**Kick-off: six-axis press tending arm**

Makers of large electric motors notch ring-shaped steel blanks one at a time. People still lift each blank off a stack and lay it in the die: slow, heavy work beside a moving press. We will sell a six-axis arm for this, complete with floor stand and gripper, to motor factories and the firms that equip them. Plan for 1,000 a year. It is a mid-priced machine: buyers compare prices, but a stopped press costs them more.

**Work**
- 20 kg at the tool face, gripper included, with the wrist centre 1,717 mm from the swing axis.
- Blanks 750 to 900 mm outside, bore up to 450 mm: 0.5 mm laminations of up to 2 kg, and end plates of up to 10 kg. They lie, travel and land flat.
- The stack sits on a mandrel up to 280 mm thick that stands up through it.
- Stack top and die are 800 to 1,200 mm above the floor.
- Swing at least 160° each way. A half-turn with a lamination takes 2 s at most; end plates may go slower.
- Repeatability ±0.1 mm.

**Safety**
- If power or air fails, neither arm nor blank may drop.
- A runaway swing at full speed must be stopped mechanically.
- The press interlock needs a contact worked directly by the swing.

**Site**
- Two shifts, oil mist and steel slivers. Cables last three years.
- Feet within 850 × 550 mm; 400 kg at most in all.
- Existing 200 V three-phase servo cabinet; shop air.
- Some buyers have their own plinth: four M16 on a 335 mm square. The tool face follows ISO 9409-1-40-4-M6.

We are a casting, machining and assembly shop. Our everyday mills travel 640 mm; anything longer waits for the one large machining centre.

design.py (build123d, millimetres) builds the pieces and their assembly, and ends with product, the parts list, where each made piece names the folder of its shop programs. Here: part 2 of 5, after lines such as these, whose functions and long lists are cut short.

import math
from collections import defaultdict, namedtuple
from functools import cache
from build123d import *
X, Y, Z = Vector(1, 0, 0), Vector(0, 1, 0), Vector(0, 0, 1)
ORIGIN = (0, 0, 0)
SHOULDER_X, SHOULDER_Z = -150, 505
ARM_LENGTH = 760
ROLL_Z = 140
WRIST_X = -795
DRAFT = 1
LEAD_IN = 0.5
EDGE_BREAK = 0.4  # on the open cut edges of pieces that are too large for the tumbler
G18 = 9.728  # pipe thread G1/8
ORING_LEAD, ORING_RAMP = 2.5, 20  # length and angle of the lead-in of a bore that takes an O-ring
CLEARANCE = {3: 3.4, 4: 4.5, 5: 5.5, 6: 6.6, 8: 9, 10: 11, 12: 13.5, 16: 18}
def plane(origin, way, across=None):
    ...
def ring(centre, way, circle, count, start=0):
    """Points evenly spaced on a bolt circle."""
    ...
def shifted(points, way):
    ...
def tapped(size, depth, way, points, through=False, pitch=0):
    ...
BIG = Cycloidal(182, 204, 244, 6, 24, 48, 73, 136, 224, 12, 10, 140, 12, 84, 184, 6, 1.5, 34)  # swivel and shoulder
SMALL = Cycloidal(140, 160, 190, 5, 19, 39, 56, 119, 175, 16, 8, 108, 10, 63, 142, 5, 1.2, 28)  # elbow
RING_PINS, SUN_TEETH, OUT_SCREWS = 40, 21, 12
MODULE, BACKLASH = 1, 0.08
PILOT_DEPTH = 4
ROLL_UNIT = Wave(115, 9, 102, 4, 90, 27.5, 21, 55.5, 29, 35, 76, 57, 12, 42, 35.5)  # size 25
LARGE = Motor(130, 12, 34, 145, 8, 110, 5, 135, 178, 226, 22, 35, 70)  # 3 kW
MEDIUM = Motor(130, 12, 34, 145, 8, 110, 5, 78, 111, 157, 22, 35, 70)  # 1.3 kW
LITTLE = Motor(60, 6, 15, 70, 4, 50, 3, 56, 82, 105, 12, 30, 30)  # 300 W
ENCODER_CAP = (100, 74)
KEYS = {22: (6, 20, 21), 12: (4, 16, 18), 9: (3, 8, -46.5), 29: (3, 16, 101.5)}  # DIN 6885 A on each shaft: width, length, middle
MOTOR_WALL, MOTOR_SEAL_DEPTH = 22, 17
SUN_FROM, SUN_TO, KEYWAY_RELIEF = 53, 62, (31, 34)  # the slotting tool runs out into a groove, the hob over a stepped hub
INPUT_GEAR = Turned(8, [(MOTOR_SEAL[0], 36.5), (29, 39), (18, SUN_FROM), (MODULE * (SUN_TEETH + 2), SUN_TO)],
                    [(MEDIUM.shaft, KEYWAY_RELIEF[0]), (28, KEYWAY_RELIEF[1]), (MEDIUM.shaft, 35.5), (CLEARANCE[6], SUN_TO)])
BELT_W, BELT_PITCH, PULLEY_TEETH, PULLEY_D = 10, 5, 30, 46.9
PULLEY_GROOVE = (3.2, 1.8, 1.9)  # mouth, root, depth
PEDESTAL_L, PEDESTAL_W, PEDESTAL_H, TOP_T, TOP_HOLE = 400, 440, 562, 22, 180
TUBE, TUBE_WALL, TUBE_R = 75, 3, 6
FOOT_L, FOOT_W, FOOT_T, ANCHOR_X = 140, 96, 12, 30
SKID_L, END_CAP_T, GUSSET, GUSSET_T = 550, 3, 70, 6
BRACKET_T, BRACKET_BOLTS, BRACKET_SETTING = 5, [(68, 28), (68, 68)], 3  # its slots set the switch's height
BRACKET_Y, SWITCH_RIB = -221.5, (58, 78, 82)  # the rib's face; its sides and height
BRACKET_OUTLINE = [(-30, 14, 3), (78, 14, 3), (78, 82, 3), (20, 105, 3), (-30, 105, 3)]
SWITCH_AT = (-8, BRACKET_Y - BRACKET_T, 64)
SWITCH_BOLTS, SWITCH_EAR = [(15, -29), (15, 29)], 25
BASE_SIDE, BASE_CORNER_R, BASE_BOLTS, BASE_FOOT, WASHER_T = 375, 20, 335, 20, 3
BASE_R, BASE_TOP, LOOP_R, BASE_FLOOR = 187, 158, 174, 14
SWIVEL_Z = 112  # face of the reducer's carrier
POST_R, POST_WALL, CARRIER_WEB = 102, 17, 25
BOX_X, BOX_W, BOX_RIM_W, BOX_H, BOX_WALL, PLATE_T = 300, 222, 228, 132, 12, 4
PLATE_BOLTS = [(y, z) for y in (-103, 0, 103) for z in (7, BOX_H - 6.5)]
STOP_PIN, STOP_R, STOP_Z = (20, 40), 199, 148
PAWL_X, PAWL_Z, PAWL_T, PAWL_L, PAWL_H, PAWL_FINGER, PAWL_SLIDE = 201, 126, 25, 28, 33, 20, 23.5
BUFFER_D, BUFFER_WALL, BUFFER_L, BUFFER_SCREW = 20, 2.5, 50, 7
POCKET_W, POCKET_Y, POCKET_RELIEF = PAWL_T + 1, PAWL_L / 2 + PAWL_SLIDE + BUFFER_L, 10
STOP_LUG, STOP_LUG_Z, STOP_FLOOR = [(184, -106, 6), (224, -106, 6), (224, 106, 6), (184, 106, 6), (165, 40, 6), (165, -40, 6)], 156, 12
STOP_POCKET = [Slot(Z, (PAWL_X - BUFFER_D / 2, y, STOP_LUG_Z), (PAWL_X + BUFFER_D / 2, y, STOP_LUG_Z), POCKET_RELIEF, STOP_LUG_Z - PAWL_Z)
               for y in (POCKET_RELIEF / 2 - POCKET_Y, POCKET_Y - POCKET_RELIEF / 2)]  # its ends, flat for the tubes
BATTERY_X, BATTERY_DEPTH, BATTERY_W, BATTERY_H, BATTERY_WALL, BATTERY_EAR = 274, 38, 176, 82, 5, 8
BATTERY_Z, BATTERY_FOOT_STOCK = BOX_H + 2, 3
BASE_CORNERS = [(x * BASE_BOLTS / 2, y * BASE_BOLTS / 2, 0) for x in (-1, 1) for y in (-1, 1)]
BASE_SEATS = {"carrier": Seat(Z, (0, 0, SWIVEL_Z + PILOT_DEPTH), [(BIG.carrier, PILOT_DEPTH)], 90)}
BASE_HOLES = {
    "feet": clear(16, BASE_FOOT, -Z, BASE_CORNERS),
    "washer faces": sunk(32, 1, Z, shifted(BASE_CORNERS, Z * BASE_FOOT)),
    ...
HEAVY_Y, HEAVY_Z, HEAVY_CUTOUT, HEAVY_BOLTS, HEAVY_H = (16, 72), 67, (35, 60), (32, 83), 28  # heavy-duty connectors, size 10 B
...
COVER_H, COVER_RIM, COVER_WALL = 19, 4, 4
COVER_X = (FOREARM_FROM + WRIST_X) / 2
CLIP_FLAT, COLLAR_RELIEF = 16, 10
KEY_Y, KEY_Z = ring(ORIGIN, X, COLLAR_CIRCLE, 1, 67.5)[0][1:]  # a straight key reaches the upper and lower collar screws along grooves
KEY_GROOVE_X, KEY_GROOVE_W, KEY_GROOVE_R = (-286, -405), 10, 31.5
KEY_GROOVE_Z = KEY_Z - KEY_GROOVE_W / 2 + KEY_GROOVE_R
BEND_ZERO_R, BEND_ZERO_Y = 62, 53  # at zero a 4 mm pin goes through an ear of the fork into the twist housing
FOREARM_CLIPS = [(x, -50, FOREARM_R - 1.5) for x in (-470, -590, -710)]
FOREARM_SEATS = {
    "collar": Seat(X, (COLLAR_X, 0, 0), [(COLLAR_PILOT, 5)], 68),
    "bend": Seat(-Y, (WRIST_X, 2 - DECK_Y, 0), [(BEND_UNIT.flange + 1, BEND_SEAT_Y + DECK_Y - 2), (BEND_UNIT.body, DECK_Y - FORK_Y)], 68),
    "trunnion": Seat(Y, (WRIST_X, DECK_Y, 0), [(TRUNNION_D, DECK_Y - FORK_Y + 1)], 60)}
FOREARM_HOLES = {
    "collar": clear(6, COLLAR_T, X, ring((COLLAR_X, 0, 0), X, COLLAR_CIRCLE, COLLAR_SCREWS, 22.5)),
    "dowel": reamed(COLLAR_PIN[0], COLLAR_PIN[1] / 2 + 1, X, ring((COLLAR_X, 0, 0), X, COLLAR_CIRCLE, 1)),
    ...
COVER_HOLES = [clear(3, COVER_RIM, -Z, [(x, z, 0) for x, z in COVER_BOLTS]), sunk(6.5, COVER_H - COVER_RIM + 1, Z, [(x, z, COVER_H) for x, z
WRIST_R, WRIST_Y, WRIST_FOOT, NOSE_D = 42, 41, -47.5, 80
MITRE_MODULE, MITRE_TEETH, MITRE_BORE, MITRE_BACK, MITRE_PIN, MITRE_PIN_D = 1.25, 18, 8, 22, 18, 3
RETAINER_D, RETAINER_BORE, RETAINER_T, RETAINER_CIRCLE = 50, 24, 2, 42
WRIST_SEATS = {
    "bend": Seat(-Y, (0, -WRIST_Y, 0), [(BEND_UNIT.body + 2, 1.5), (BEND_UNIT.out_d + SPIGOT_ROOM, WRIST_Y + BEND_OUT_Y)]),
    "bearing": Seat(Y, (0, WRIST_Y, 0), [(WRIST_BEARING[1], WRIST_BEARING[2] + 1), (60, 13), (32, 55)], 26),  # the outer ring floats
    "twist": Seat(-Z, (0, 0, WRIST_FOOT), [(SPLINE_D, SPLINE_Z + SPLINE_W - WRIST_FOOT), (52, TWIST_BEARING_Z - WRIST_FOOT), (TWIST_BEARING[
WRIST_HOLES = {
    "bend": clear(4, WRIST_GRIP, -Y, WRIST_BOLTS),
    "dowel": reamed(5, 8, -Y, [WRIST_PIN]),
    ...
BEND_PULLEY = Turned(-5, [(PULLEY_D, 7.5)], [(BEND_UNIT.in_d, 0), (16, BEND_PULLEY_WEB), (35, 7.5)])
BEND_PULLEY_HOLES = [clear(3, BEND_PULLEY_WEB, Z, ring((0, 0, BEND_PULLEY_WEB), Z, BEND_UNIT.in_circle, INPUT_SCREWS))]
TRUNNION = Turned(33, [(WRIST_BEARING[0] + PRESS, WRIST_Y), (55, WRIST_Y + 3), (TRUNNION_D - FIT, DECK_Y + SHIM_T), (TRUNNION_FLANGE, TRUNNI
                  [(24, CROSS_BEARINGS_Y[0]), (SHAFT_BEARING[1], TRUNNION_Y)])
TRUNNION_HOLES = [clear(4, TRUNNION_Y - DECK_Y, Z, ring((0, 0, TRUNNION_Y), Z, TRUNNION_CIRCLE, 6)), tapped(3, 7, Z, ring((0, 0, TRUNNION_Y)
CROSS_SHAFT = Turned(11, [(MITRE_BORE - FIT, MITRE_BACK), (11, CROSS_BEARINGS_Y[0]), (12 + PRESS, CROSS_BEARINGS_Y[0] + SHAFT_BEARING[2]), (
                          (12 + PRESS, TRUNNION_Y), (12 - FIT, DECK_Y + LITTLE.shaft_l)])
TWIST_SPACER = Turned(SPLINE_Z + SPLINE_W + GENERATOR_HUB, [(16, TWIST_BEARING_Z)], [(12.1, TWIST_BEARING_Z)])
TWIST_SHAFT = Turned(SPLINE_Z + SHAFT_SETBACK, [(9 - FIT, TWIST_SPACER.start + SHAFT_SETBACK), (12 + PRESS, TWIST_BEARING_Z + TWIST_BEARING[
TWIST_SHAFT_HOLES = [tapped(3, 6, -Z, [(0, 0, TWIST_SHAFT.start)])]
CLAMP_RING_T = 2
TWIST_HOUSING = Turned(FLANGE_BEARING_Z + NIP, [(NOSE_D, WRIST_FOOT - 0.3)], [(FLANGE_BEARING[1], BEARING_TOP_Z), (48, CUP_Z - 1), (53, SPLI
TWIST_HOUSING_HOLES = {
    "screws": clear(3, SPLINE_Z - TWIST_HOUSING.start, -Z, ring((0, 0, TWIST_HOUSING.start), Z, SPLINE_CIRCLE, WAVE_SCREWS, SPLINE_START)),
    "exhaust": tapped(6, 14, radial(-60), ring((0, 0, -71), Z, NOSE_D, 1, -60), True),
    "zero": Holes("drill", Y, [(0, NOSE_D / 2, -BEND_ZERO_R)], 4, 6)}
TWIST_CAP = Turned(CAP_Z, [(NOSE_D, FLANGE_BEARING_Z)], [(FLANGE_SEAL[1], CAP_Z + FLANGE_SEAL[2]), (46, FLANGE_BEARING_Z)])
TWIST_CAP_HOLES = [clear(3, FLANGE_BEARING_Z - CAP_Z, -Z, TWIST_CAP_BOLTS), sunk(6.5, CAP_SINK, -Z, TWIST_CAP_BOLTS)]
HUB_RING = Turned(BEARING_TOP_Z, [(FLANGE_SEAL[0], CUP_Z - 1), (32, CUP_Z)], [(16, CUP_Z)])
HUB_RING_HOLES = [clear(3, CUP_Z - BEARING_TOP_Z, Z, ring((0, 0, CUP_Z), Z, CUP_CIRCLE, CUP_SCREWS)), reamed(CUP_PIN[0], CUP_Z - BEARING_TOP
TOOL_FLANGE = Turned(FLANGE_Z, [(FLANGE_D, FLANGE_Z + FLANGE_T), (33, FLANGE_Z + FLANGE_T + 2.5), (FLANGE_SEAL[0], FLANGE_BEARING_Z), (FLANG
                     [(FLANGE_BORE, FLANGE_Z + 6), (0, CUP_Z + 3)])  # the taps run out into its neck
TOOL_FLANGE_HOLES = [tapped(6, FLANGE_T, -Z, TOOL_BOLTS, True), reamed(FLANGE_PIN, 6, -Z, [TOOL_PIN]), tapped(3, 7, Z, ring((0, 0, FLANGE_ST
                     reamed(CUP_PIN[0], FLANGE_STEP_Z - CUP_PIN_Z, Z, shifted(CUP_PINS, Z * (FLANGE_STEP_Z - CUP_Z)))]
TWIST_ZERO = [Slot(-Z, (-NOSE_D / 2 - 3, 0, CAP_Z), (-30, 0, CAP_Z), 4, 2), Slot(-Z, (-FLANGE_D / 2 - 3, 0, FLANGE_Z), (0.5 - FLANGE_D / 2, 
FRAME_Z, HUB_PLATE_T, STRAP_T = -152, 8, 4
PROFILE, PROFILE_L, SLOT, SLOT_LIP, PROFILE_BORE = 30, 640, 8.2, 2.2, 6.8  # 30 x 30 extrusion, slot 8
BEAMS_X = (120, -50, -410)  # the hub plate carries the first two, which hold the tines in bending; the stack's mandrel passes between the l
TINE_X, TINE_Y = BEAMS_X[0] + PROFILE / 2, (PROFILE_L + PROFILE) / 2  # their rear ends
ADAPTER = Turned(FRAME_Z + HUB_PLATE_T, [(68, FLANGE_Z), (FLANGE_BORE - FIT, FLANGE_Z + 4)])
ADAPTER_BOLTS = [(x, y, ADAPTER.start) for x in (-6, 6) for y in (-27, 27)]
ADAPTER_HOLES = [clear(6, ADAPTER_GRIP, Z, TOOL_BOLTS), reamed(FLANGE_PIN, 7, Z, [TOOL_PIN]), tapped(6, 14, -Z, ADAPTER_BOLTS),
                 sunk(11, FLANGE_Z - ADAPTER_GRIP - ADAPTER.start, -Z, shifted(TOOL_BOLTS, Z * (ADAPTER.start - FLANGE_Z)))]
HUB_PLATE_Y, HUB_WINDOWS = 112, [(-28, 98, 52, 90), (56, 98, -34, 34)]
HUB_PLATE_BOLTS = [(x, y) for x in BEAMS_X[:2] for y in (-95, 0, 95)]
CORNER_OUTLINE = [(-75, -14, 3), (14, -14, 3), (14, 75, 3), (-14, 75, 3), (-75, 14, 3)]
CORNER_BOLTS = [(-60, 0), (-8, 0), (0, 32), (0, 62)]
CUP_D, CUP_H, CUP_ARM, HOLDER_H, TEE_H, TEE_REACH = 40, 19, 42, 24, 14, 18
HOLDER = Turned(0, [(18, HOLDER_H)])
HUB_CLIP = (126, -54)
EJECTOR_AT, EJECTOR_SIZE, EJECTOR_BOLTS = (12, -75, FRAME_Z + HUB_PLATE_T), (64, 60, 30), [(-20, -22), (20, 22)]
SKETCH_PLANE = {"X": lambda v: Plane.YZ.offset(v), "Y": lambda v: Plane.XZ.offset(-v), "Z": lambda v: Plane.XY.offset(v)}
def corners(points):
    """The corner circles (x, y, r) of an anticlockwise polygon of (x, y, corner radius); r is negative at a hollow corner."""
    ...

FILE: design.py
def oblong(x0, x1, y0, y1, r=0):
    return corners([(x0, y0, r), (x1, y0, r), (x1, y1, r), (x0, y1, r)])


def centred(length, width, r, x=0, y=0):
    return oblong(x - length / 2, x + length / 2, y - width / 2, y + width / 2, r)


def tangents(circles):
    """The straight stretches, as (start, end), of a band laid anticlockwise round the circles."""
    lines = []
    for (x0, y0, r0), (x1, y1, r1) in zip(circles, circles[1:] + circles[:1]):
        a = math.atan2(y1 - y0, x1 - x0) - math.acos((r0 - r1) / math.hypot(x1 - x0, y1 - y0))
        lines.append(((x0 + r0 * math.cos(a), y0 + r0 * math.sin(a)), (x1 + r1 * math.cos(a), y1 + r1 * math.sin(a))))
    return lines


def outline(circles, inset=0):
    """The sketch inside that band."""
    circles = [(x, y, r - inset) for x, y, r in circles]
    if len(circles) == 1:
        return Face(Wire.make_circle(circles[0][2], Plane((*circles[0][:2], 0))))
    lines, edges = tangents(circles), []
    for circle, before, after in zip(circles, lines[-1:] + lines[:-1], lines):
        if circle[2]:
            edges.append(Edge.make_tangent_arc(before[1], Vector(before[1]) - Vector(before[0]), after[0]))
        edges.append(Edge.make_line(*after))
    return Face(Wire(edges))


def prism(circles, axis, start, end, mode=Mode.ADD):
    """Extrudes an outline along X, Y or Z."""
    extrude(SKETCH_PLANE[axis](start) * outline(circles), amount=end - start, dir={"X": X, "Y": Y, "Z": Z}[axis], mode=mode)


def drafted(circles, axis, start, end, edge=0, draft=DRAFT, stock=0):
    """An outline drawn with draft from start to end, where its rim is rounded; stock carries it on behind its start."""
    lean, way = math.tan(math.radians(draft)), math.copysign(1, end - start)
    with BuildPart() as pad:
        loft([SKETCH_PLANE[axis](start + way * h) * outline(circles, h * lean) for h in (-stock, abs(end - start))], ruled=True)
        if edge:
            fillet(pad.faces().sort_by(getattr(Axis, axis))[-1 if end > start else 0].edges(), edge)
    return pad.part


def edges_at(part, *points):
    return [min(part.edges(), key=lambda edge: (edge @ 0.5 - Vector(point)).length) for point in points]


def blend(part, radius, *points):
    """Fillets the inside corners that run through these points, each from end to end."""
    sides = defaultdict(list)
    for face in part.faces():
        for edge in face.edges():
            sides[edge].append(face)
    ends = {edge: {tuple(round(v, 1) for v in edge @ k) for k in (0, 1)} for edge in sides}

    def hollow(edge):
        a, b = (sides[edge][k].normal_at(edge @ 0.5) for k in (0, -1))
        return a.dot(b) < 0.995 and part.solid().is_inside(edge @ 0.5 + (a - b).normalized() * 0.15)

    chain = edges_at(part, *points)
    for edge in chain:
        chain += [other for other, tips in ends.items() if tips & ends[edge] and other not in chain and hollow(other)]
    fillet(chain, radius)


def spin(profile, origin=ORIGIN, way=Z, mode=Mode.ADD):
    """Revolves a polygon of (radius, height, corner radius) about an axis."""
    revolve(plane(origin, way).location * (Plane.XZ * outline(corners(profile))), axis=Axis(origin, way), mode=mode)


def rod(d, start, end, origin=ORIGIN, way=Z, mode=Mode.ADD):
    extrude(plane(origin, way).offset(start) * outline([(0, 0, d / 2)]), amount=end - start, dir=way, mode=mode)


def stepped(start, steps, side):
    """The (radius, z) line of stepped diameters, outside (side 1) or inside (-1), with a lead-in on every open corner."""
    line, sizes = [], [d for d, _ in steps]
    for k, (d, end) in enumerate(steps):
        rises = [side * (d - sizes[j]) / 2 if 0 <= j < len(steps) else 2 for j in (k - 1, k + 1)]
        a, b = (LEAD_IN if rise >= 1 and d > 7 else 0 for rise in rises)
        line += [(d / 2 - side * a, start), (d / 2, start + a), (d / 2, end - b), (d / 2 - side * b, end)]
        start = end
    return list(dict.fromkeys(line))


def turn(piece):
    """Revolves a turned piece."""
    inside = stepped(piece.start, piece.inside or [(0, piece.outside[-1][1])], -1)
    spin(stepped(piece.start, piece.outside, 1) + inside[::-1])


def bore(seats):
    """Cuts stepped seats, each step with its lead-in."""
    for seat in seats:
        line, top = [(0, 0)], 0
        for k, (d, depth) in enumerate(seat.steps):
            wide, long = (ORING_LEAD * math.tan(math.radians(ORING_RAMP)), ORING_LEAD) if k == seat.sealed else (LEAD_IN, LEAD_IN)
            line += [(d / 2 + wide, top), (d / 2, top + long), (d / 2, depth)]
            top = depth
        spin(line + [(0, top)], seat.centre, -seat.way, Mode.SUBTRACT)


def slot(slots):
    """Cuts slots with round ends."""
    for way, start, end, width, depth in slots:
        along = Vector(end) - Vector(start)
        extrude(plane(start, way, along) * outline([(0, 0, width / 2), (along.length, 0, width / 2)]), amount=depth, dir=-way, mode=Mode.SUBTRACT)


def pilot_drill(holes):
    """Diameter and depth of the drill that goes before a tap or reamer."""
    if holes.kind == "tap":
        return round(holes.d - holes.pitch + 0.001, 1), holes.depth + 2 * holes.pitch
    return holes.d - 0.2, holes.depth + 1


def drill(patterns):
    """Cuts patterns of holes."""
    tools = []
    for holes in patterns:
        line = [(0, 0), (holes.d / 2, 0), (holes.d / 2, -holes.depth)]
        if holes.kind in ("tap", "ream") and not holes.through:
            d, depth = pilot_drill(holes)
            line += [(d / 2, -holes.depth), (d / 2, -depth)]
        hole = Solid.revolve(Plane.XZ * outline(corners(line + [(0, line[-1][1])])), 360, Axis.Z)
        tools += [plane(p, holes.way) * hole for p in holes.points]
    add(tools, mode=Mode.SUBTRACT)


def limb_sections(rows, wall=0):
    """Rounded sections along x, with draft from the parting at y = 0."""
    lean, sections = math.tan(math.radians(DRAFT)), []
    for x, y0, y1, half, r in rows:
        y0, y1, half, r = y0 + wall, y1 - wall, half - wall, r - wall
        points = [(0, -half), (y1, y1 * lean - half, r), (y1, half - y1 * lean, r), (0, half), (y0, half + y0 * lean, r), (y0, -half - y0 * lean, r)]
        sections.append(Plane.YZ.offset(x) * outline(corners(points)))
    return sections


def tooth_angle(radius, teeth, module, backlash):
    """Half the angle that an involute tooth of 20 degrees spans at a radius."""
    pitch, pressure = teeth * module / 2, math.radians(20)
    a = math.acos(min(pitch * math.cos(pressure) / radius, 1))
    return (math.pi * module / 2 - backlash) / (2 * pitch) + math.tan(pressure) - pressure - math.tan(a) + a


def gear_outline(teeth, tip=None, phase=0):
    """A spur gear with a tooth on +x, turned on by a share of the pitch."""
    pitch = teeth * MODULE / 2
    root, tip = pitch - 1.25 * MODULE, tip or pitch + MODULE
    edges, flanks = [], []
    for k in range(teeth):
        for side, radii in ((-1, (root, (root + tip) / 2, tip)), (1, (tip, (root + tip) / 2, root))):
            angles = [2 * math.pi * (k + phase) / teeth + side * tooth_angle(r, teeth, MODULE, BACKLASH) for r in radii]
            flanks.append([(r * math.cos(a), r * math.sin(a)) for r, a in zip(radii, angles)])
    for flank, following in zip(flanks, flanks[1:] + flanks[:1]):
        edges += [Edge.make_three_point_arc(*flank), Edge.make_line(flank[-1], following[0])]
    return Face(Wire(edges))


def hob(teeth, start, end):
    """Cuts the gaps of a gear into its blank."""
    reach = (teeth / 2 + 1.2) * MODULE
    gaps = Face(Wire.make_circle(reach + 1), [gear_outline(teeth, tip=reach).outer_wire()])
    extrude(Plane.XY.offset(start) * gaps, amount=end - start, dir=Z, mode=Mode.SUBTRACT)


def pierce(points, d):
    """Round holes in the sketch of a plate."""
    with Locations(*(p[:2] for p in points)):
        Circle(d / 2, mode=Mode.SUBTRACT)


# ================= Castings: the outer form with stock on its machined faces, and the cored rooms =================
def base_form(stock=0):
    with BuildPart() as lug:
        add(drafted(corners(STOP_LUG), "Z", BOX_H - 2, STOP_LUG_Z, 4, 2))
        rod(2 * STOP_R + STOP_PIN[0] + 12, STOP_Z - 3, STOP_LUG_Z, mode=Mode.SUBTRACT)  # way of the stop pin
    with BuildPart() as rib:
        add(drafted(oblong(*SWITCH_RIB[:2], BRACKET_Y - 12, -155, 6), "Z", 0, SWITCH_RIB[2], 3, stock=stock))
        split(bisect_by=Plane.XZ.offset(stock - BRACKET_Y), keep=Keep.BOTTOM)  # seat of the switch's bracket
    with BuildPart() as form:
        half = BASE_SIDE / 2
        add(drafted(oblong(-half, half, -half, half, BASE_CORNER_R), "Z", 0, BASE_FOOT, 2, stock=stock))  # foot
        spin([(0, 5), (BASE_R, 5), (BASE_R - 2.5, BASE_TOP, 3), (0, BASE_TOP)])  # drum
        add(drafted(oblong(100, BOX_X + 30, -BOX_W / 2, BOX_W / 2, 8), "Z", 0, BOX_H, 4, stock=stock))  # connector box
        add(drafted(oblong(BATTERY_X, BOX_X + 34, -BOX_RIM_W / 2, BOX_RIM_W / 2, 6), "Z", 0, BATTERY_Z + stock, stock=stock))  # its rim
        split(bisect_by=Plane.YZ.offset(BOX_X + stock), keep=Keep.BOTTOM)
        blend(form, 5, (-132, 132, BASE_FOOT))
        add(lug.part)
        add(rib.part)
    return form.part


def base_rooms(stock=0):
    top = SWIVEL_Z + PILOT_DEPTH + stock
    with BuildPart() as rooms:
        spin([(0, -10), (POST_R - POST_WALL + 2, -10), (POST_R - POST_WALL, SWIVEL_Z - CARRIER_WEB - 1, 3), (45, SWIVEL_Z - CARRIER_WEB - 1), (45, top), (POST_R, top),
              (POST_R + 2, BASE_FLOOR, 6), (LOOP_R, BASE_FLOOR, 6), (LOOP_R, BASE_TOP + 10), (0, BASE_TOP + 10)])  # screw pocket and the ring for the cable loop
        prism(oblong(BOX_WALL - BOX_W / 2 + 2, BOX_W / 2 - BOX_WALL - 2, BASE_FLOOR, BOX_H - BOX_WALL, 8), "X", 125, BOX_X + 10)
        rod(26, -6, 0, BASE_HOLES["clip"].points[0], mode=Mode.SUBTRACT)
        prism(oblong(LOOP_R + 4, STOP_LUG[1][0], PAWL_Z - STOP_FLOOR, BOX_H, 5), "Y", -BOX_W / 2, BOX_W / 2, Mode.SUBTRACT)  # floor of the stop's pocket
    return rooms.part


def make_base():
    with BuildPart() as base:
        add(base_form())
        add(base_rooms(), mode=Mode.SUBTRACT)
        prism(centred(POCKET_W, 2 * POCKET_Y - POCKET_RELIEF, 0, PAWL_X), "Z", PAWL_Z, BASE_TOP, Mode.SUBTRACT)  # pocket of the swivel stop
        slot(STOP_POCKET)
        bore(BASE_SEATS.values())
        drill(BASE_HOLES.values())
    return base.part


def head_tower(stock):
    """The shoulder ring on its foot, and the hood that braces it, both leaning out of the drum."""
    seat = SHOULDER_SEAT_Y - 2
    with BuildPart() as hood:
        prism(corners([(-140, 230), (70, 230), (70, 434), (-22, 434, 16), (-80, 346, 20), (-140, 346)]), "X", -290, -124)
    with BuildPart() as tower:
        add(drafted([(SHOULDER_X, SHOULDER_Z, SHOULDER_R), (-150, 236, 26), (-82, 236, 26)], "Y", seat, SHOULDER_MOTOR_Y + 2, 22))
        add(hood.part)
        prism(corners([(-330, 200), (0, 200), (0, 700), (-375, 700), (-188, 288, 40), (-188, 225), (-330, 225)]), "Y", -200, 200, Mode.INTERSECT)  # leaning front
        spin([(0, 232), (DRUM_R - 3, 232), (DRUM_R - 3, 280, 60), (340, 505), (340, 700), (0, 700)], mode=Mode.INTERSECT)
        rod(2 * SHOULDER_SEAT_R, seat - 4, SHOULDER_SEAT_Y + stock, (SHOULDER_X, 0, SHOULDER_Z), Y)  # seat of the reducer
        prism(centred(LARGE.side + 4, LARGE.side + 4, 14, SHOULDER_X, SHOULDER_Z), "Y", SHOULDER_MOTOR_Y - stock, seat - 4)  # seat of the motor
        for point in SHOULDER_GREASE:
            rod(18, -stock, 10, point, Y)
        for x, z in RING_LUGS:
            add(drafted([(x, z, 14), ((2 * SHOULDER_X + 3 * x) / 5, z + 4, 14)], "Y", seat - 3, 64, 4))
        add(drafted(corners([(-110, 236, 8), (56, 236, 8), (56, 358, 10), (14, 478, 50), (-14, 512, 40), (-48, 590, 8), (-110, 560, 8)]), "Y", seat - 1, 102, 6))  # rear rib
        prism(oblong(-118, 4, 225, 326, 24), "Y", 20, 140, Mode.SUBTRACT)  # arch for the conduit
        spin([(0, 230), (101, 230), (101, 380, 30), (84, 432, 10), (0, 436)], mode=Mode.SUBTRACT)  # room for the swivel motor
    return tower.part


def head_cheek():
    """The side wall that carries an eye bolt."""
    with BuildPart() as cheek:
        add(drafted(corners([(-114, -CHEEK_Y, 20), (116, -CHEEK_Y, 12), (146, CHEEK_T - CHEEK_Y + 4, 6), (-148, CHEEK_T - CHEEK_Y + 4, 6)]), "Z", CHEEK_FOOT - 6, CHEEK_TOP + 10))
        prism(corners([(-170, 200), (175, 200), (92, CHEEK_TOP, 6), (-170, CHEEK_TOP)]), "Y", -160, -100, Mode.INTERSECT)
    return cheek.part


def head_form(stock=0):
    cheek = head_cheek()
    with BuildPart() as short_cheek:
        add(cheek.mirror(Plane.XZ))
        prism(corners([(-200, 200), (-8, 200), (44, 380), (-200, 380)]), "Y", 100, 160, Mode.SUBTRACT)
    with BuildPart() as form:
        spin([(0, SKIRT_Z - stock), (SKIRT_R + stock / 30, SKIRT_Z - stock), (SKIRT_R - 0.5, 177, 4), (DRUM_R + 1, 183, 12), (DRUM_R - 0.5, DECK_Z, 6), (0, DECK_Z)])  # skirt and drum
        flat = corners([(CHEEK_Y - 1, CHEEK_FOOT, 6), (220, CHEEK_FOOT - 10), (220, 260), (CHEEK_Y - 2, 260)])
        prism(flat, "X", -200, 200, Mode.SUBTRACT)
        prism([(-y, z, r) for y, z, r in flat[::-1]], "X", -200, 200, Mode.SUBTRACT)
        add([cheek, short_cheek.part])
        add(head_tower(stock))
        add(drafted(oblong(*SHIPPING_PAD), "Y", 10 - CHEEK_Y, -CHEEK_Y - 2 - stock))  # pad for the shipping bracket
        add(drafted(oblong(-184, -122, 312, 342, 6), "Y", -60, -126, 3))  # pad for an optional shoulder stop
        add(drafted(oblong(*DOG_LUG), "Z", SKIRT_Z, DOG_Z, stock=stock))  # lug for the dog
        for (x, y, z), r in ((DECK_GLAND, 25), (DECK_CLIP, 9)):
            add(drafted([(x, y, r)], "Z", DECK_Z - 2, z))
        feet = (5, -115, DECK_Z), (-188, -9, DECK_Z - 1), (-124, -35, DECK_Z), (3, -CHEEK_Y, CHEEK_FOOT + 2)
        ribs = (-124, 44, 340), (-32, 102, 406), (56, 115, 301), (22, 127, 305)
        fillet(edges_at(form, *feet, *ribs), 4)
        add(drafted(oblong(170, 203, -42, 42, 6), "Z", 170, 195, 3), rotation=(0, 0, SKIRT_PAD))  # low pad on the skirt
        add(drafted(corners(HOOD_RECESS), "Y", -80, HOOD_RECESS_Y, 3), mode=Mode.SUBTRACT)  # recess under the shoulder motor
    return form.part


def head_rooms():
    depth = BIG.motor_z - BIG.seat_z
    gears = [(0, -10), (BIG.body / 2 - 3, -10), (BIG.body / 2 - 3, depth - MOTOR_WALL, 8), (18, depth - MOTOR_WALL), (18, depth + 10), (0, depth + 10)]
    with BuildPart() as hood:
        prism(corners([(-172, 247, 8), (-110, 247), (-110, 418), (-228, 418, 8), (-172, 292, 20)]), "Y", -100, 44)
        prism(corners([(-40, 240), (50, 240), (50, 420), (-12, 420, 10), (-68, 334, 16), (-40, 280, 20)]), "X", -240, -100, Mode.INTERSECT)
        prism(oblong(-90, HOOD_RECESS_Y + 12, HOOD_RECESS[0][1] - 12, 440, 12), "X", -240, -100, Mode.SUBTRACT)  # wall behind the recess
    with BuildPart() as foot:
        prism(corners([(-154, 290, 10), (-98, 290), (-98, 420), (-224, 420)]), "Y", 30, 100)
        rod(BIG.body + 20, 0, 130, (SHOULDER_X, 0, SHOULDER_Z), Y, Mode.SUBTRACT)
    with BuildPart() as rooms:
        spin([(127, 150), (LOOP_R, 150), (LOOP_R, CEILING_Z, 6), (127, CEILING_Z, 6)])  # ring for the cable loop
        for side in (-1, 1):
            prism(oblong(side * 164 - 30, side * 164 + 30, CHEEK_FOOT - 18, 260, 8), "X", -200, 200, Mode.SUBTRACT)
        prism([(116, 0, 14), (*HEAD_CLIP[:2], 8)], "Z", 140, HEAD_CLIP[2], Mode.SUBTRACT)  # ledge for the clip
        prism(oblong(*DECK_HOLE, 12), "Z", CEILING_Z - 8, DECK_Z + 10)
        spin([(0, 150), (BIG.body / 2 - 3, 150), (BIG.body / 2 - 3, MOTOR_BASE.start, 1), (80, MOTOR_BASE.start), (80, DECK_Z + 10), (0, DECK_Z + 10)])
        spin(gears, (SHOULDER_X, SHOULDER_SEAT_Y, SHOULDER_Z), -Y)
        add([hood.part, foot.part])
    return rooms.part


def make_turning_head():
    with BuildPart() as head:
        add(head_form())
        add(head_rooms(), mode=Mode.SUBTRACT)
        for _, y, z in EYES:  # seats of the eye bolts
            prism([(x, z + EYE_SEAT_R, EYE_SEAT_R) for x in EYE_SEAT_X], "Y", y - EYE_SEAT_W / 2, y + EYE_SEAT_W / 2, Mode.SUBTRACT)
        bore(HEAD_SEATS.values())
        drill(HEAD_HOLES.values())
    return head.part


def arm_shank():
    """Its side view, drawn with draft from the parting and trimmed to its cranked front view."""
    back = ARM_OUT - 2
    side_view = [(0, 0, LOW_HUB_R - 3), (ARM_REAR + 150, 222, -150), (ARM_REAR + 150, 575, -150), (0, ARM_LENGTH, -ARM_FRONT), (ARM_FRONT - 500, 236, -500)]
    front_view = [(213, -150), (213, 112, 14), (back, 134, 14), (back, 594, 60), (182, 745, 80), (182, 900), (114, 900), (114, 662, 60), (ARM_IN, 532, 60), (ARM_IN, 176, 40), (150, 136, 40), (150, -150)]
    with BuildPart() as shank:
        loft([SKETCH_PLANE["Y"](y) * outline(side_view, abs(y - ARM_PARTING) * math.tan(math.radians(DRAFT))) for y in (100, ARM_PARTING, 270)], ruled=True)
        prism(corners(front_view), "X", -200, 200, Mode.INTERSECT)
        skin = [f for f in shank.faces() if abs(f.normal_at().Y) > 0.1]
        fillet([e for f in skin for e in f.edges() if sum(e in g.edges() for g in skin) == 1], 6)
    return shank.part


def arm_form(stock=0):
    with BuildPart() as form:
        add(arm_shank())
        for z, r, (y0, y1) in ((0, LOW_HUB_R, LOW_HUB_Y), (ARM_LENGTH, TOP_HUB_R, TOP_HUB_Y)):  # hubs
            add([drafted([(0, z, r)], "Y", ARM_PARTING, y0, 2), drafted([(0, z, r)], "Y", ARM_PARTING, y1, 8)])
        add(drafted(oblong(*ARM_PAD), "Y", ARM_OUT - 5, ARM_OUT + stock))  # seat of cover and gland
        for x0, x1, z0, z1 in ((-77, -61, 444, 476), (-92, -78, 235, 278), (19, 33, 235, 278)):  # pads for the zero marks
            add(drafted(oblong(x0, x1, z0, z1, 4), "Y", ARM_PARTING, ARM_IN - 4, draft=3))
        add(drafted(oblong(-46, 14, 156, 182, 5), "Y", ARM_PARTING, ARM_LUGS_Y[0], 2))  # lugs for optional stops
        add(drafted(oblong(-30, 8, 622, 648, 5), "Y", ARM_PARTING, ARM_LUGS_Y[1], 2))
        blend(form, 5, (-80, 150, 106), (0, TOP_HUB_Y[1], 745), (-16, ARM_IN, 182), (-11, 129, 623))
        for x0, x1 in ((-82, -38), (-20, 24)):  # pockets between the ribs
            add(drafted(oblong(x0, x1, 526, 580, 17), "Y", 135, 172, 6, 2), mode=Mode.SUBTRACT)
        add(drafted(corners([(-84, 590, 9), (-36, 590, 9), (-36, 654, 9), (-84, 688, 9)]), "Y", 110, 170, 5, 2), mode=Mode.SUBTRACT)
        add(drafted(corners([(-22, 590, 9), (26, 590, 9), (42, 654, 9), (14, 648, 9), (14, 618, 4), (-22, 618, 9)]), "Y", 110, 170, 5, 2), mode=Mode.SUBTRACT)
    return form.part


def arm_rooms(stock=0):
    x0, x1, floor, roof = ARM_FRONT + ARM_WALL + 1, ARM_REAR - ARM_WALL - 1, ARM_IN + ARM_WALL, ARM_OUT - 2 - ARM_WALL
    with BuildPart() as rooms:
        prism(corners([(floor, 188, 6), (floor + 5, 144, 6), (roof, 144, 6), (roof, 592, 50), (210, 666, 6), (floor + 8, 666, 6), (floor + 8, 526, 6), (floor, 514, 6)]), "X", x0, x1)  # cable way
        fillet(rooms.faces().filter_by(Plane.YZ).edges(), 5)
        for x, z in ARM_BOSSES:
            rod(26, 0, ARM_BOSS_H, (x, ARM_IN, z), Y, Mode.SUBTRACT)
        for x, y, z in (*ARM_POSTS, ARM_EARTH):
            rod(16, ARM_IN, y + stock, (x, 0, z), Y, Mode.SUBTRACT)
        for z0, z1 in HAND_HOLES:
            prism(oblong(ARM_MID - HAND_HOLE_W / 2, ARM_MID + HAND_HOLE_W / 2, z0, z1, 14), "Y", roof - 6, ARM_OUT + 10)
        prism(oblong(ARM_MID - 19, ARM_MID + 19, 220, ARM_OUT + 10, 14), "Z", 110, 160)  # mouth for the conduit
        for x, z in CORE_SLOTS:
            prism([(x, z - 9, 9), (x, z + 9, 9)], "Y", ARM_IN - 10, floor + 2)
        for z, unit, face, web, (y0, y1), eye in ((0, BIG, SHOULDER_Y, CARRIER_WEB, LOW_HUB_Y, 45), (ARM_LENGTH, SMALL, ELBOW_Y, TOP_WEB, TOP_HUB_Y, 30)):  # hubs
            skirt, rim, dish, seat = unit.flange / 2 + 2, unit.carrier / 2 + 7, unit.out_circle / 2 + 16, face - PILOT_DEPTH - stock
            spin([(0, y0 - 1), (skirt + 1, y0 - 1), (skirt, face, 3), (rim + 0.5, face), (rim, seat), (eye + 14, seat), (eye + 14, face + 6), (eye, face + 6),
                  (eye, face + web + 1), (dish, face + web + 1, 4), (dish + 2, y1 + 50), (0, y1 + 50)], (0, 0, z), Y)
    return rooms.part


def make_lower_arm():
    with BuildPart() as arm:
        add(arm_form())
        add(arm_rooms(), mode=Mode.SUBTRACT)
        bore(ARM_SEATS.values())
        drill(ARM_HOLES.values())
    return arm.part


def elbow_form(stock=0):
    with BuildPart() as form:
        loft([Pos(0, 0, ROLL_Z) * s for s in limb_sections(NOSE_ROWS)])  # nose
        for side, barrel_end in ((-1, BARREL_Y - stock), (1, ELBOW_SEAT_Y + stock)):
            add(drafted([(0, 0, BARREL_R)], "Y", 0, barrel_end))
            add(drafted([(-172, 96, 28), (0, 0, BARREL_R - 4), (-30, 130, 28), (-172, 130, 28)], "Y", 0, side * 66, 22))  # gusset
            add(drafted(oblong(REAR_FROM, REAR_X + 40, *REAR_Z, 16), "Y", 0, side * REAR_Y, 12))  # rear box
            for x in sorted({x for x, _ in VALVE_POSTS}):
                add(drafted(oblong(x - 11, x + 11, 180, VALVE_Z + 3, 2), "Y", 0, side * 52, 4))  # ribs under the valve plate
        add(drafted([(x, z, 15) for x, _, z in (AIR_OUTLET, USER_OUTLET)], "Y", -80, USER_OUTLET[1] - stock))
        add(drafted([(LEAD_GLAND[0], LEAD_GLAND[2], 16.5)], "Y", -80, LEAD_GLAND[1] - stock))
        for x, y, z in NOSE_CLIPS:
            add(drafted([(x, z, 10)], "Y", -60, y - stock))
        for x in (-68, -42):  # pads for the zero marks
            add(drafted(oblong(x - 9, x + 9, 150, 162, 3), "Y", -70, -82))
        add(drafted(oblong(90, BARREL_R + 3, -22, 22, 5), "Y", 0, 76, 3))  # grease pad
        blend(form, 5, (-197, -68, 115), (-117, -72, 173))
        prism(oblong(NOSE_X - stock, 150, -150, VALVE_Z + 2 * stock), "Y", -150, 150, Mode.INTERSECT)
        prism(oblong(REAR_X + stock, 160, 55, 260), "Y", -150, 150, Mode.SUBTRACT)
        fillet(edges_at(form, (-118, -66, 94), (-89, -66, 48), (-9, -79, ROLL_Z), (-122, 66, 88), (-91, 66, 44), (-4, 90, ROLL_Z)), 6)  # where nose, gusset, barrel and rear box meet
        add(drafted([(NOSE_BOSS[0], NOSE_BOSS[2], 11)], "Y", -55, NOSE_BOSS[1], 2))  # blank boss
        add(drafted([(NOSE_GLAND[0], NOSE_GLAND[2], GLAND_WELL / 2)], "Y", REAR_Y, NOSE_GLAND[1] + 3, 3), mode=Mode.SUBTRACT)
    return form.part

def elbow_rooms(stock=0):
    y, (z0, z1) = REAR_Y - ELBOW_WALL, (REAR_Z[0] + ELBOW_WALL, REAR_Z[1] - ELBOW_WALL)
    wall_x = BULKHEAD_X - 16
    with BuildPart() as nose:
        loft([Pos(0, 0, ROLL_Z) * s for s in limb_sections(NOSE_ROWS, ELBOW_WALL)])
        prism(corners([(-176, 90, 10), (-84, -8, 10), (-30, 90, 10), (-30, 130, 10), (-176, 130, 10)]), "Y", -54, 54)  # inside the gusset
        prism(oblong(ROLL_X + ROLL_WALL, wall_x, -100, 250), "Y", -100, 100, Mode.INTERSECT)
        rod(GLAND_WELL + 14, -ELBOW_WALL - 2, 60, NOSE_GLAND, Y, Mode.SUBTRACT)
    with BuildPart() as rooms:
        prism(oblong(-y, PLATE_SEAT[1] + 1, z0, z1, 6), "X", BULKHEAD_X + 6, REAR_X + 10)
        for by, bz in REAR_BOLTS:
            rod(18, BULKHEAD_X, REAR_X + 10, (0, by, bz), X, Mode.SUBTRACT)
            prism(oblong(*sorted((by, 1.2 * by)), *sorted((bz, bz + (bz - ROLL_Z) / 4))), "X", BULKHEAD_X, REAR_X + 10, Mode.SUBTRACT)
        prism(oblong(*PLATE_SEAT, 10), "X", BULKHEAD_X + stock, 0)
        prism([(0, ROLL_Z, 27.5), (ROLL_MOTOR_Y, ROLL_Z, 28.5)], "X", wall_x - 10, 0)  # round the roll belt
        prism([(-54, ROLL_Z - 4, 16), (-54, ROLL_Z + 26, 16)], "X", wall_x - 4, 0)  # cable way
        add(nose.part)
        rod(2 * BARREL_R - 5, -100, 100, way=Y, mode=Mode.SUBTRACT)
        rod(ELBOW_SEATS["roll"].cored, NOSE_X - 10, ROLL_X + 30, (0, 0, ROLL_Z), X)
        rod(ROLL_ROOM - 4, NOSE_X - 10, ROLL_X - 2, (0, 0, ROLL_Z), X)
        motor, gears = ELBOW_MOTOR_Y - stock, ELBOW_MOTOR_Y + MOTOR_WALL
        spin([(0, BARREL_Y - 10), (BARREL_BORE_R, BARREL_Y - 10), (BARREL_BORE_R, ELBOW_MOTOR_Y - 4), (BARREL_BORE_R - 2 - stock, ELBOW_MOTOR_Y - 4), (BARREL_BORE_R - 2 - stock, motor), (18, motor), (18, gears),
              (SMALL.body / 2 - 2, gears, 8), (SMALL.body / 2 - 2, ELBOW_SEAT_Y + 10), (0, ELBOW_SEAT_Y + 10)], way=Y)
    return rooms.part


def make_elbow_housing():
    with BuildPart() as housing:
        add(elbow_form())
        add(elbow_rooms(), mode=Mode.SUBTRACT)
        bore(ELBOW_SEATS.values())
        drill(ELBOW_HOLES.values())
    return housing.part


def forearm_side(r, origin=0):
    return [(WRIST_X - origin, 0, r), (FOREARM_FROM - origin, 0, r)]


def forearm_form(stock=0):
    with BuildPart() as form:
        loft(limb_sections(NECK_ROWS))
        spin([(0, -stock), (COLLAR_D / 2, -stock), (COLLAR_D / 2, COLLAR_T + 1), (NECK_R - 4, COLLAR_T + 9), (0, COLLAR_T + 9)], (COLLAR_X, 0, 0), -X)
        for side, motor_x in ((-1, BEND_MOTOR_X), (1, TWIST_MOTOR_X)):
            add(drafted(forearm_side(FOREARM_R), "Y", 0, side * (FOREARM_Y + stock)))
            add(drafted(forearm_side(RIM_R + 0.4), "Y", side * (FOREARM_Y + 4), side * (DECK_Y - 2)), mode=Mode.SUBTRACT)  # belt room
            add(drafted(oblong(motor_x - 36, motor_x + 36, -44, 44, 4), "Y", side * (DECK_Y - 4), side * (DECK_Y + stock), draft=3))  # seat of the motor plate
        add(drafted([(WRIST_X, 0, 45)], "Y", DECK_Y - 4, DECK_Y + stock, draft=3))  # seat of the trunnion
        blend(form, 8, (-408, 69, -45))
        for side, z in grid((2, 38)):  # flutes for the key
            add(drafted([(-364, z, 14), (-270, z, 14)], "Y", side * FOREARM_Y, side * 48, 11), mode=Mode.SUBTRACT)
        add(drafted([(WRIST_X - BEND_ZERO_R, 0, 6), (WRIST_X - FOREARM_R + 4, 0, 10)], "Y", FORK_Y - 2, BEND_ZERO_Y))  # ear for the zero pin
    return form.part


def forearm_rooms():
    with BuildPart() as rooms:
        prism(oblong(*BAY_X, -BAY_Z, BAY_Z, 10), "Y", 10 - DECK_Y, DECK_Y - 10)  # motor bay
        prism(oblong(BAY_X[0] + 2, BAY_X[1] - 2, -WINDOW_Z, WINDOW_Z, 6), "Y", -FOREARM_Y, FOREARM_Y)
        spin([(0, -10), (34, -10), (34, 16, 10), (41, 60, 10), (44, 230), (0, 230)], (COLLAR_X, 0, 0), -X)  # through the neck
        prism(oblong(WRIST_X - 80, FORK_X, -FORK_Y, FORK_Y, 10), "Z", -FOREARM_R - 6, FOREARM_R + 6)  # fork
        for side, seat in ((-1, "bend"), (1, "trunnion")):
            rod(FOREARM_SEATS[seat].cored, 0, FOREARM_Y, (WRIST_X, 0, 0), side * Y)
    return rooms.part


def make_forearm():
    with BuildPart() as forearm:
        add(forearm_form())
        add(forearm_rooms(), mode=Mode.SUBTRACT)
        spin([(NECK_R + 0.5, COLLAR_T), (70, COLLAR_T), (70, COLLAR_T + COLLAR_RELIEF), (NECK_R + 0.5, COLLAR_T + COLLAR_RELIEF)], (COLLAR_X, 0, 0), -X, Mode.SUBTRACT)  # face under the screw heads
        for x, y, z in FOREARM_CLIPS:  # flats for the clips
            prism([(x - CLIP_FLAT / 2, z + 10, 10), (x + CLIP_FLAT / 2, z + 10, 10)], "Y", -FOREARM_Y, y + CLIP_FLAT / 2, Mode.SUBTRACT)
        for y, z in grid((2 * KEY_Y, 2 * KEY_GROOVE_Z)):  # grooves for the key
            prism([(x, z, KEY_GROOVE_R) for x in KEY_GROOVE_X], "Y", y - KEY_GROOVE_W / 2, y + KEY_GROOVE_W / 2, Mode.SUBTRACT)
        bore(FOREARM_SEATS.values())
        drill(FOREARM_HOLES.values())
    return forearm.part


def cover_form(stock=0):
    with BuildPart() as form:
        add(drafted(forearm_side(FOREARM_R - 0.5, COVER_X), "Z", 0, COVER_RIM, 1, 3, stock))
        add(drafted(forearm_side(RIM_R - 0.5, COVER_X), "Z", 1, COVER_H, 7, 8))
        blend(form, 2, (0, RIM_R, COVER_RIM))
    return form.part


def cover_room():
    return drafted(forearm_side(RIM_R - COVER_WALL, COVER_X), "Z", -4, COVER_H - COVER_WALL, 4, 8)


def make_forearm_cover():
    with BuildPart() as cover:
        add(cover_form())
        add(cover_room(), mode=Mode.SUBTRACT)
        drill(COVER_HOLES)
    return cover.part


def rear_cover_form(stock=0):
    with BuildPart() as form:
        add(drafted(oblong(0.5 - REAR_Y, REAR_Y - 0.5, REAR_Z[0] + 1, REAR_Z[1] - 1, 13), "X", 0, REAR_COVER_H, 11, 3, stock))
        add(drafted([(*BLISTER_AT, BLISTER_R)], "X", 8, BLISTER_H, 13, 3))  # blister over the motor leads
    return form.part


def rear_cover_room():
    wall, (wide, high) = REAR_COVER_WALL, (22, 30)  # the corners stay solid for the screws
    y, z0, z1 = REAR_Y - 0.5 - wall, REAR_Z[0] + 1 + wall, REAR_Z[1] - 1 - wall
    points = [(wide - y, z0), (y - wide, z0), (y, z0 + high), (y, z1 - high), (y - wide, z1), (wide - y, z1), (-y, z1 - high), (-y, z0 + high)]
    with BuildPart() as room:
        add(drafted(corners([(*p, 9) for p in points]), "X", -4, REAR_COVER_H - wall, 7, 3))
        add(drafted([(*BLISTER_AT, BLISTER_R - wall)], "X", 8, BLISTER_H - wall, 9, 3))
    return room.part


def make_rear_cover():
    with BuildPart() as cover:
        add(rear_cover_form())
        add(rear_cover_room(), mode=Mode.SUBTRACT)
        drill(REAR_COVER_HOLES)
    return cover.part


def battery_box_form(stock=0):
    y, ear, foot = BATTERY_W / 2, BATTERY_W / 2 + 17, -BATTERY_FOOT_STOCK
    front = [(-ear, foot, 2), (ear, foot, 2), (ear, BATTERY_EAR, 2), (y, BATTERY_EAR, 2), (y, BATTERY_H, 5), (-y, BATTERY_H, 5), (-y, BATTERY_EAR, 2), (-ear, BATTERY_EAR, 2)]
    return drafted(corners(front), "X", BATTERY_DEPTH, 0, stock=stock)


def battery_box_room():
    y, wall = BATTERY_W / 2 - 11, BATTERY_WALL
    with BuildPart() as room:
        add(drafted(oblong(-y, y, wall, BATTERY_H - wall, 6), "X", BATTERY_DEPTH + 4, wall, 3, 1.5))
        for x, by, bz in BATTERY_HOLES["board"].points:
            add(drafted([(by, bz, 4)], "X", wall - 1, x, draft=3), mode=Mode.SUBTRACT)
    return room.part


def make_battery_box():
    with BuildPart() as box:
        add(battery_box_form())
        add(battery_box_room(), mode=Mode.SUBTRACT)
        split(bisect_by=Plane.XY)
        drill(BATTERY_HOLES.values())
    return box.part


def wrist_form(stock=0):
    with BuildPart() as form:
        for side in (-1, 1):
            add(drafted([(0, 0, WRIST_R)], "Y", 0, side * (WRIST_Y + stock)))
        rod(NOSE_D, WRIST_FOOT - stock, 0)
    return form.part


def make_wrist_body():
    with BuildPart() as body:
        add(wrist_form())
        bore(WRIST_SEATS.values())
        drill(WRIST_HOLES.values())
    return body.part


# ================= Turned pieces =================
def keyway(shaft, start, end):
    """The keyway of a hub, on +x."""
    width = KEYS[shaft][0]
    prism(oblong(0, key_top(shaft) + 0.2, -width / 2, width / 2), "Z", start, end, Mode.SUBTRACT)


def key_top(shaft):
    return shaft / 2 + 0.4 * KEYS[shaft][0]


def keyseat(shaft, shift=0):
    """The key's pocket in a shaft, on +x."""
    width, length, middle = KEYS[shaft]
    ends = [(0, middle + shift + s * (length - width) / 2, width / 2) for s in (-1, 1)]
    prism(ends, "X", key_top(shaft) - width, shaft, Mode.SUBTRACT)


def make_motor_base():
    with BuildPart() as base:
        turn(MOTOR_BASE)
        drill(MOTOR_BASE_HOLES.values())
    return base.part


def make_input_gear():
    with BuildPart() as gear:
        turn(INPUT_GEAR)
        keyway(MEDIUM.shaft, INPUT_GEAR.start, KEYWAY_RELIEF[0])
        hob(SUN_TEETH, SUN_FROM, SUN_TO)
    return gear.part


def make_roll_shaft():
    with BuildPart() as shaft:
        turn(ROLL_SHAFT)
        drill(ROLL_SHAFT_HOLES)
        keyseat(ROLL_SHAFT_D)
    return shaft.part


def make_roll_hub():
    with BuildPart() as hub:
        turn(ROLL_HUB)
        drill(ROLL_HUB_HOLES.values())
    return hub.part


def make_nose_cap():
    with BuildPart() as cap:
        turn(NOSE_CAP)
        drill(NOSE_CAP_HOLES.values())
        slot(ROLL_ZERO[:1])
    return cap.part


def make_roll_flange():
    with BuildPart() as flange:
        turn(ROLL_FLANGE)
        drill(ROLL_FLANGE_HOLES.values())
        slot(ROLL_ZERO[1:])
    return flange.part


def make_guide_tube():
    with BuildPart() as tube:
        rod(GUIDE_D, 0, GUIDE_L)
        Hole(GUIDE_D / 2 - GUIDE_WALL)
    return tube.part


def pulley_section():
    """Outline of a T5 pulley, with a tooth on +x."""
    mouth, root, depth = PULLEY_GROOVE
    rim = math.sqrt(PULLEY_D ** 2 - mouth ** 2) / 2
    groove = [(rim, -mouth / 2), (PULLEY_D / 2 - depth, -root / 2), (PULLEY_D / 2 - depth, root / 2), (rim, mouth / 2)]
    return [tuple(Vector(p).rotate(Axis.Z, 360 * (k + 0.5) / PULLEY_TEETH))[:2] for k in range(PULLEY_TEETH) for p in groove]


def make_bend_pulley():
    with BuildPart() as pulley:
        turn(BEND_PULLEY)
        prism(corners(pulley_section()), "Z", -20, 20, Mode.INTERSECT)
        drill(BEND_PULLEY_HOLES)
    return pulley.part


def make_roll_pulley():
    with BuildPart() as pulley:
        turn(ROLL_PULLEY)
        prism(corners(pulley_section()), "Z", 0, ROLL_SHAFT_L, Mode.INTERSECT)
        keyway(ROLL_SHAFT_D, 0, ROLL_SHAFT_L)
        drill(ROLL_PULLEY_HOLES)
    return pulley.part


def make_trunnion():
    with BuildPart() as trunnion:
        turn(TRUNNION)
        drill(TRUNNION_HOLES)
    return trunnion.part


def make_cross_shaft():
    with BuildPart() as shaft:
        turn(CROSS_SHAFT)
        keyseat(LITTLE.shaft, DECK_Y)
        rod(MITRE_PIN_D, -5, 5, (0, 0, MITRE_PIN), X, Mode.SUBTRACT)
    return shaft.part


def make_twist_shaft():
    with BuildPart() as shaft:
        turn(TWIST_SHAFT)
        keyseat(9)
        drill(TWIST_SHAFT_HOLES)
        rod(MITRE_PIN_D, -5, 5, (0, 0, -MITRE_PIN), X, Mode.SUBTRACT)
    return shaft.part


def make_twist_spacer():
    with BuildPart() as spacer:
        turn(TWIST_SPACER)
    return spacer.part


def make_twist_housing():
    with BuildPart() as housing:
        turn(TWIST_HOUSING)
        drill(TWIST_HOUSING_HOLES.values())
    return housing.part


def make_twist_cap():
    with BuildPart() as cap:
        turn(TWIST_CAP)
        drill(TWIST_CAP_HOLES)
        slot(TWIST_ZERO[:1])
    return cap.part


def make_hub_ring():
    with BuildPart() as hub:
        turn(HUB_RING)
        drill(HUB_RING_HOLES)
    return hub.part


def make_tool_flange():
    with BuildPart() as flange:
        turn(TOOL_FLANGE)
        drill(TOOL_FLANGE_HOLES)
        slot(TWIST_ZERO[1:])
    return flange.part


def make_gripper_adapter():
    with BuildPart() as adapter:
        turn(ADAPTER)
        drill(ADAPTER_HOLES)
    return adapter.part


def make_cup_holder():
    with BuildPart() as holder:
        turn(HOLDER)
        Hole(G18 / 2)
    return holder.part


# ================= Plates: thickness, outline, windows, and round holes as (diameter, points) =================
Plate = namedtuple("Plate", "thick outline windows holes", defaults=((), ()))


def grid(size, x=0, y=0):
    return [(x + u * size[0] / 2, y + v * size[1] / 2) for u in (-1, 1) for v in (-1, 1)]


TOP_PLATE = Plate(TOP_T, centred(PEDESTAL_L, PEDESTAL_W, TUBE_R), holes=[(TOP_HOLE, [(0, 0)])])
TOP_PLATE_HOLES = [tapped(16, TOP_T, Z, shifted(BASE_CORNERS, Z * TOP_T), True)]
FOOT_PLATE = Plate(FOOT_T, centred(FOOT_L, FOOT_W, 4), holes=[(CLEARANCE[16], [(ANCHOR_X, 0)])])
END_CAP = Plate(END_CAP_T, centred(TUBE - TUBE_WALL, TUBE - TUBE_WALL, TUBE_R - 1), holes=[(6, [(0, -25)])])  # with a vent
GUSSET_PLATE = Plate(GUSSET_T, corners([(0, 0), (GUSSET, 0), (GUSSET, GUSSET - 22, 3), (GUSSET - 22, GUSSET, 3), (0, GUSSET)]))
SWITCH_BRACKET = Plate(BRACKET_T, corners(BRACKET_OUTLINE), [[(x, z + s * BRACKET_SETTING, CLEARANCE[6] / 2) for s in (-1, 1)] for x, z in BRACKET_BOLTS])
SWITCH_BRACKET_HOLES = [tapped(5, BRACKET_T, Z, [(SWITCH_AT[0] + x, SWITCH_AT[2] + z, BRACKET_T) for x, z in SWITCH_BOLTS], True)]
PANEL = Plate(PLATE_T, oblong(-BOX_W / 2, BOX_W / 2, 1, BOX_H, 3), [centred(*HEAVY_CUTOUT, 2, y, HEAVY_Z) for y in HEAVY_Y],
              [(CLEARANCE[5], PLATE_BOLTS), (16.3, [USER_INLET, AIR_INLET, SPARE_INLET])])
HEAVY_SCREWS = [p for y in HEAVY_Y for p in grid(HEAVY_BOLTS, y, HEAVY_Z)]
PANEL_HOLES = [tapped(4, PLATE_T, Z, [(*p, PLATE_T) for p in HEAVY_SCREWS + EARTH_STUDS], True)]
BATTERY_LID = Plate(LID_T, oblong(-BATTERY_W / 2, BATTERY_W / 2, 0.5, BATTERY_H, 5), holes=[(CLEARANCE[4], LID_BOLTS)])
PAWL_SIDE = [(PAWL_L / 2, 0, 1), (PAWL_L / 2, BUFFER_D, 1), (PAWL_FINGER / 2, BUFFER_D, 2), (PAWL_FINGER / 2, PAWL_H, 2)]
PAWL = Plate(PAWL_T, corners(PAWL_SIDE + [(-x, y, r) for x, y, r in PAWL_SIDE[::-1]]))
DECK_COVER = Plate(DECK_COVER_T, oblong(DECK_HOLE[0] - DECK_COVER_LAP[0], DECK_HOLE[1] + DECK_COVER_LAP[0], DECK_HOLE[2] - DECK_COVER_LAP[1], DECK_HOLE[3] + DECK_COVER_LAP[1], 22),
                   holes=[(CLEARANCE[5], DECK_BOLTS)])
ARM_COVER = Plate(ARM_COVER_T, oblong(ARM_MID - ARM_COVER_W / 2, ARM_MID + ARM_COVER_W / 2, ARM_PAD_Z[0], ARM_COVER_TOP, 10), holes=[(CLEARANCE[5], ARM_COVER_BOLTS)])
DISC_BOLTS = ring(ORIGIN, Z, ROLL_UNIT.out_circle, ROLL_UNIT.out_screws)
DISC_RING = Plate(DISC_RING_T, [(0, 0, ROLL_HUB_BORE / 2 - 2)], holes=[(44, [(0, 0)]), (CLEARANCE[4], DISC_BOLTS)])
DRIVE_DISC = Plate(DRIVE_DISC_T, [(0, 0, ROLL_ROOM / 2 - 2)], holes=[*DISC_RING.holes, (CLEARANCE[4], ROLL_HUB_HOLES["disc screws"].points)])
TRUNNION_SHIM = Plate(SHIM_T, [(0, 0, TRUNNION_FLANGE / 2)], holes=[(TRUNNION_D + 0.5, [(0, 0)]), (CLEARANCE[4], TRUNNION_HOLES[0].points)])
BARREL_COVER_R, CAP_WINDOW = BARREL_R - 2, (ENCODER_CAP[0] / 2 + 1, ENCODER_CAP[1] / 2 + 1)
BARREL_COVER = Plate(BARREL_COVER_T, [(0.3, -BARREL_COVER_R, 0), (0.6, 0, BARREL_COVER_R), (0.3, BARREL_COVER_R, 0), (0.3, CAP_WINDOW[1], 0), (CAP_WINDOW[0] - 10, CAP_WINDOW[1] - 10, -10),
                                      (CAP_WINDOW[0] - 10, 10 - CAP_WINDOW[1], -10), (0.3, -CAP_WINDOW[1], 0)], holes=[(CLEARANCE[4], [(x, z) for x, _, z in ELBOW_HOLES["barrel cover"].points if x > 0])])
VALVE_PLATE = Plate(VALVE_PLATE_T, oblong(*VALVE_PLATE_X, *VALVE_PLATE_Y, 4), holes=[(CLEARANCE[6], VALVE_POSTS)])
VALVE_PLATE_HOLES = [tapped(4, VALVE_PLATE_T, Z, [(VALVE_AT[0] + x, VALVE_AT[1] + y, VALVE_PLATE_T) for x, y in VALVE_BOLTS], True)]
MOTOR_SLIDE = Plate(MOTOR_PLATE_T, centred(*MOTOR_PLATE, 4), [[(x - 2.5, y, 2.25), (x + 2.5, y, 2.25)] for x, y in grid(MOTOR_PLATE_SLOTS)], [(LITTLE.pilot + 0.4, [(0, 0)])])
MOTOR_SLIDE_HOLES = [tapped(LITTLE.size, MOTOR_PLATE_T, Z, ring((0, 0, MOTOR_PLATE_T), Z, LITTLE.circle, 4, 45), True)]
RETAINER = Plate(RETAINER_T, [(0, 0, RETAINER_D / 2)], holes=[(RETAINER_BORE, [(0, 0)]), (CLEARANCE[3], ring(ORIGIN, Z, RETAINER_CIRCLE, 4, 45))])
CLAMP_RING = Plate(CLAMP_RING_T, [(0, 0, 16)], holes=[(16, [(0, 0)]), (CLEARANCE[3], HUB_RING_HOLES[0].points)])
HUB_PLATE = Plate(HUB_PLATE_T, oblong(BEAMS_X[1] - PROFILE / 2, TINE_X, -HUB_PLATE_Y, HUB_PLATE_Y, 8), [oblong(*window, 12) for window in HUB_WINDOWS],
                  [(CLEARANCE[6], HUB_PLATE_BOLTS + ADAPTER_BOLTS)])
HUB_PLATE_HOLES = [tapped(4, HUB_PLATE_T, Z, [(EJECTOR_AT[0] + x, EJECTOR_AT[1] + y, HUB_PLATE_T) for x, y in EJECTOR_BOLTS], True), tapped(5, HUB_PLATE_T, Z, [(*HUB_CLIP, HUB_PLATE_T)], True)]
CORNER_PLATE = Plate(STRAP_T, corners(CORNER_OUTLINE), holes=[(CLEARANCE[6], CORNER_BOLTS)])
CUP_STRAP = Plate(STRAP_T, [(0, 0, 12), (CUP_ARM, 0, 12)], holes=[(CLEARANCE[6], [(0, 0)]), (10, [(CUP_ARM, 0)])])

def cut_plate(plate):
    with BuildSketch() as flat:
        add(outline(plate.outline))
        for window in plate.windows:
            add(outline(window), mode=Mode.SUBTRACT)
        for d, points in plate.holes:
            pierce(points, d)
    extrude(flat.sketch, amount=plate.thick, dir=Z)


def break_rims(plate):
    chamfer([edge for face in plate.faces().filter_by(Plane.XY) for edge in face.outer_wire().edges()], EDGE_BREAK)


def make_top_plate():
    with BuildPart() as plate:
        cut_plate(TOP_PLATE)
        break_rims(plate)
        drill(TOP_PLATE_HOLES)
    return plate.part


def make_foot_plate():
    with BuildPart() as plate:
        cut_plate(FOOT_PLATE)
    return plate.part


def make_end_cap():
    with BuildPart() as plate:
        cut_plate(END_CAP)
    return plate.part


def make_gusset():
    with BuildPart() as plate:
        cut_plate(GUSSET_PLATE)
    return plate.part


def make_switch_bracket():
    with BuildPart() as plate:
        cut_plate(SWITCH_BRACKET)
        drill(SWITCH_BRACKET_HOLES)
    return plate.part


def make_connector_plate():
    with BuildPart() as plate:
        cut_plate(PANEL)
        drill(PANEL_HOLES)
    return plate.part


def make_battery_lid():
    with BuildPart() as plate:
        cut_plate(BATTERY_LID)
    return plate.part


def make_stop_pawl():
    with BuildPart() as plate:
        cut_plate(PAWL)
    return plate.part


def make_arm_cover():
    with BuildPart() as plate:
        cut_plate(ARM_COVER)
        break_rims(plate)
    return plate.part


def make_deck_cover():
    with BuildPart() as plate:
        cut_plate(DECK_COVER)
    return plate.part


def make_drive_disc():
    with BuildPart() as plate:
        cut_plate(DRIVE_DISC)
    return plate.part


def make_disc_ring():
    with BuildPart() as plate:
        cut_plate(DISC_RING)
    return plate.part


def make_trunnion_shim():
    with BuildPart() as plate:
        cut_plate(TRUNNION_SHIM)
    return plate.part


def make_barrel_cover():
    with BuildPart() as plate:
        cut_plate(BARREL_COVER)
    return plate.part


def make_valve_plate():
    with BuildPart() as plate:
        cut_plate(VALVE_PLATE)
        drill(VALVE_PLATE_HOLES)
    return plate.part


def make_motor_slide():
    with BuildPart() as plate:
        cut_plate(MOTOR_SLIDE)
        drill(MOTOR_SLIDE_HOLES)
    return plate.part


def make_bearing_retainer():
    with BuildPart() as plate:
        cut_plate(RETAINER)
    return plate.part


def make_clamp_ring():
    with BuildPart() as plate:
        cut_plate(CLAMP_RING)
    return plate.part


def make_hub_plate():
    with BuildPart() as plate:
        cut_plate(HUB_PLATE)
        drill(HUB_PLATE_HOLES)
    return plate.part


def make_corner_plate():
    with BuildPart() as plate:
        cut_plate(CORNER_PLATE)
    return plate.part


def make_cup_strap():
    with BuildPart() as plate:
        cut_plate(CUP_STRAP)
    return plate.part


def make_roll_motor_plate():
    with BuildPart() as plate:
        prism(ROLL_PLATE_OUTLINE, "Z", 0, ROLL_PLATE_T)
        bore([ROLL_PLATE_SEAT])
        slot(TENSION_SLOTS)
        drill(ROLL_PLATE_HOLES.values())
    return plate.part


def make_roll_bearing_plate():
    with BuildPart() as plate:
        prism(BEARING_PLATE_OUTLINE, "Z", 0, ROLL_PLATE_T)
        bore([BEARING_PLATE_SEAT])
        slot(DOWEL_SLOT)
        drill(BEARING_PLATE_HOLES.values())
    return plate.part


DOG_FROM, DOG_BEND, DOG_RAMP = -198, 4, (6, 9)  # its inner end; the bend's radius; half the tip's land and the ramps' height
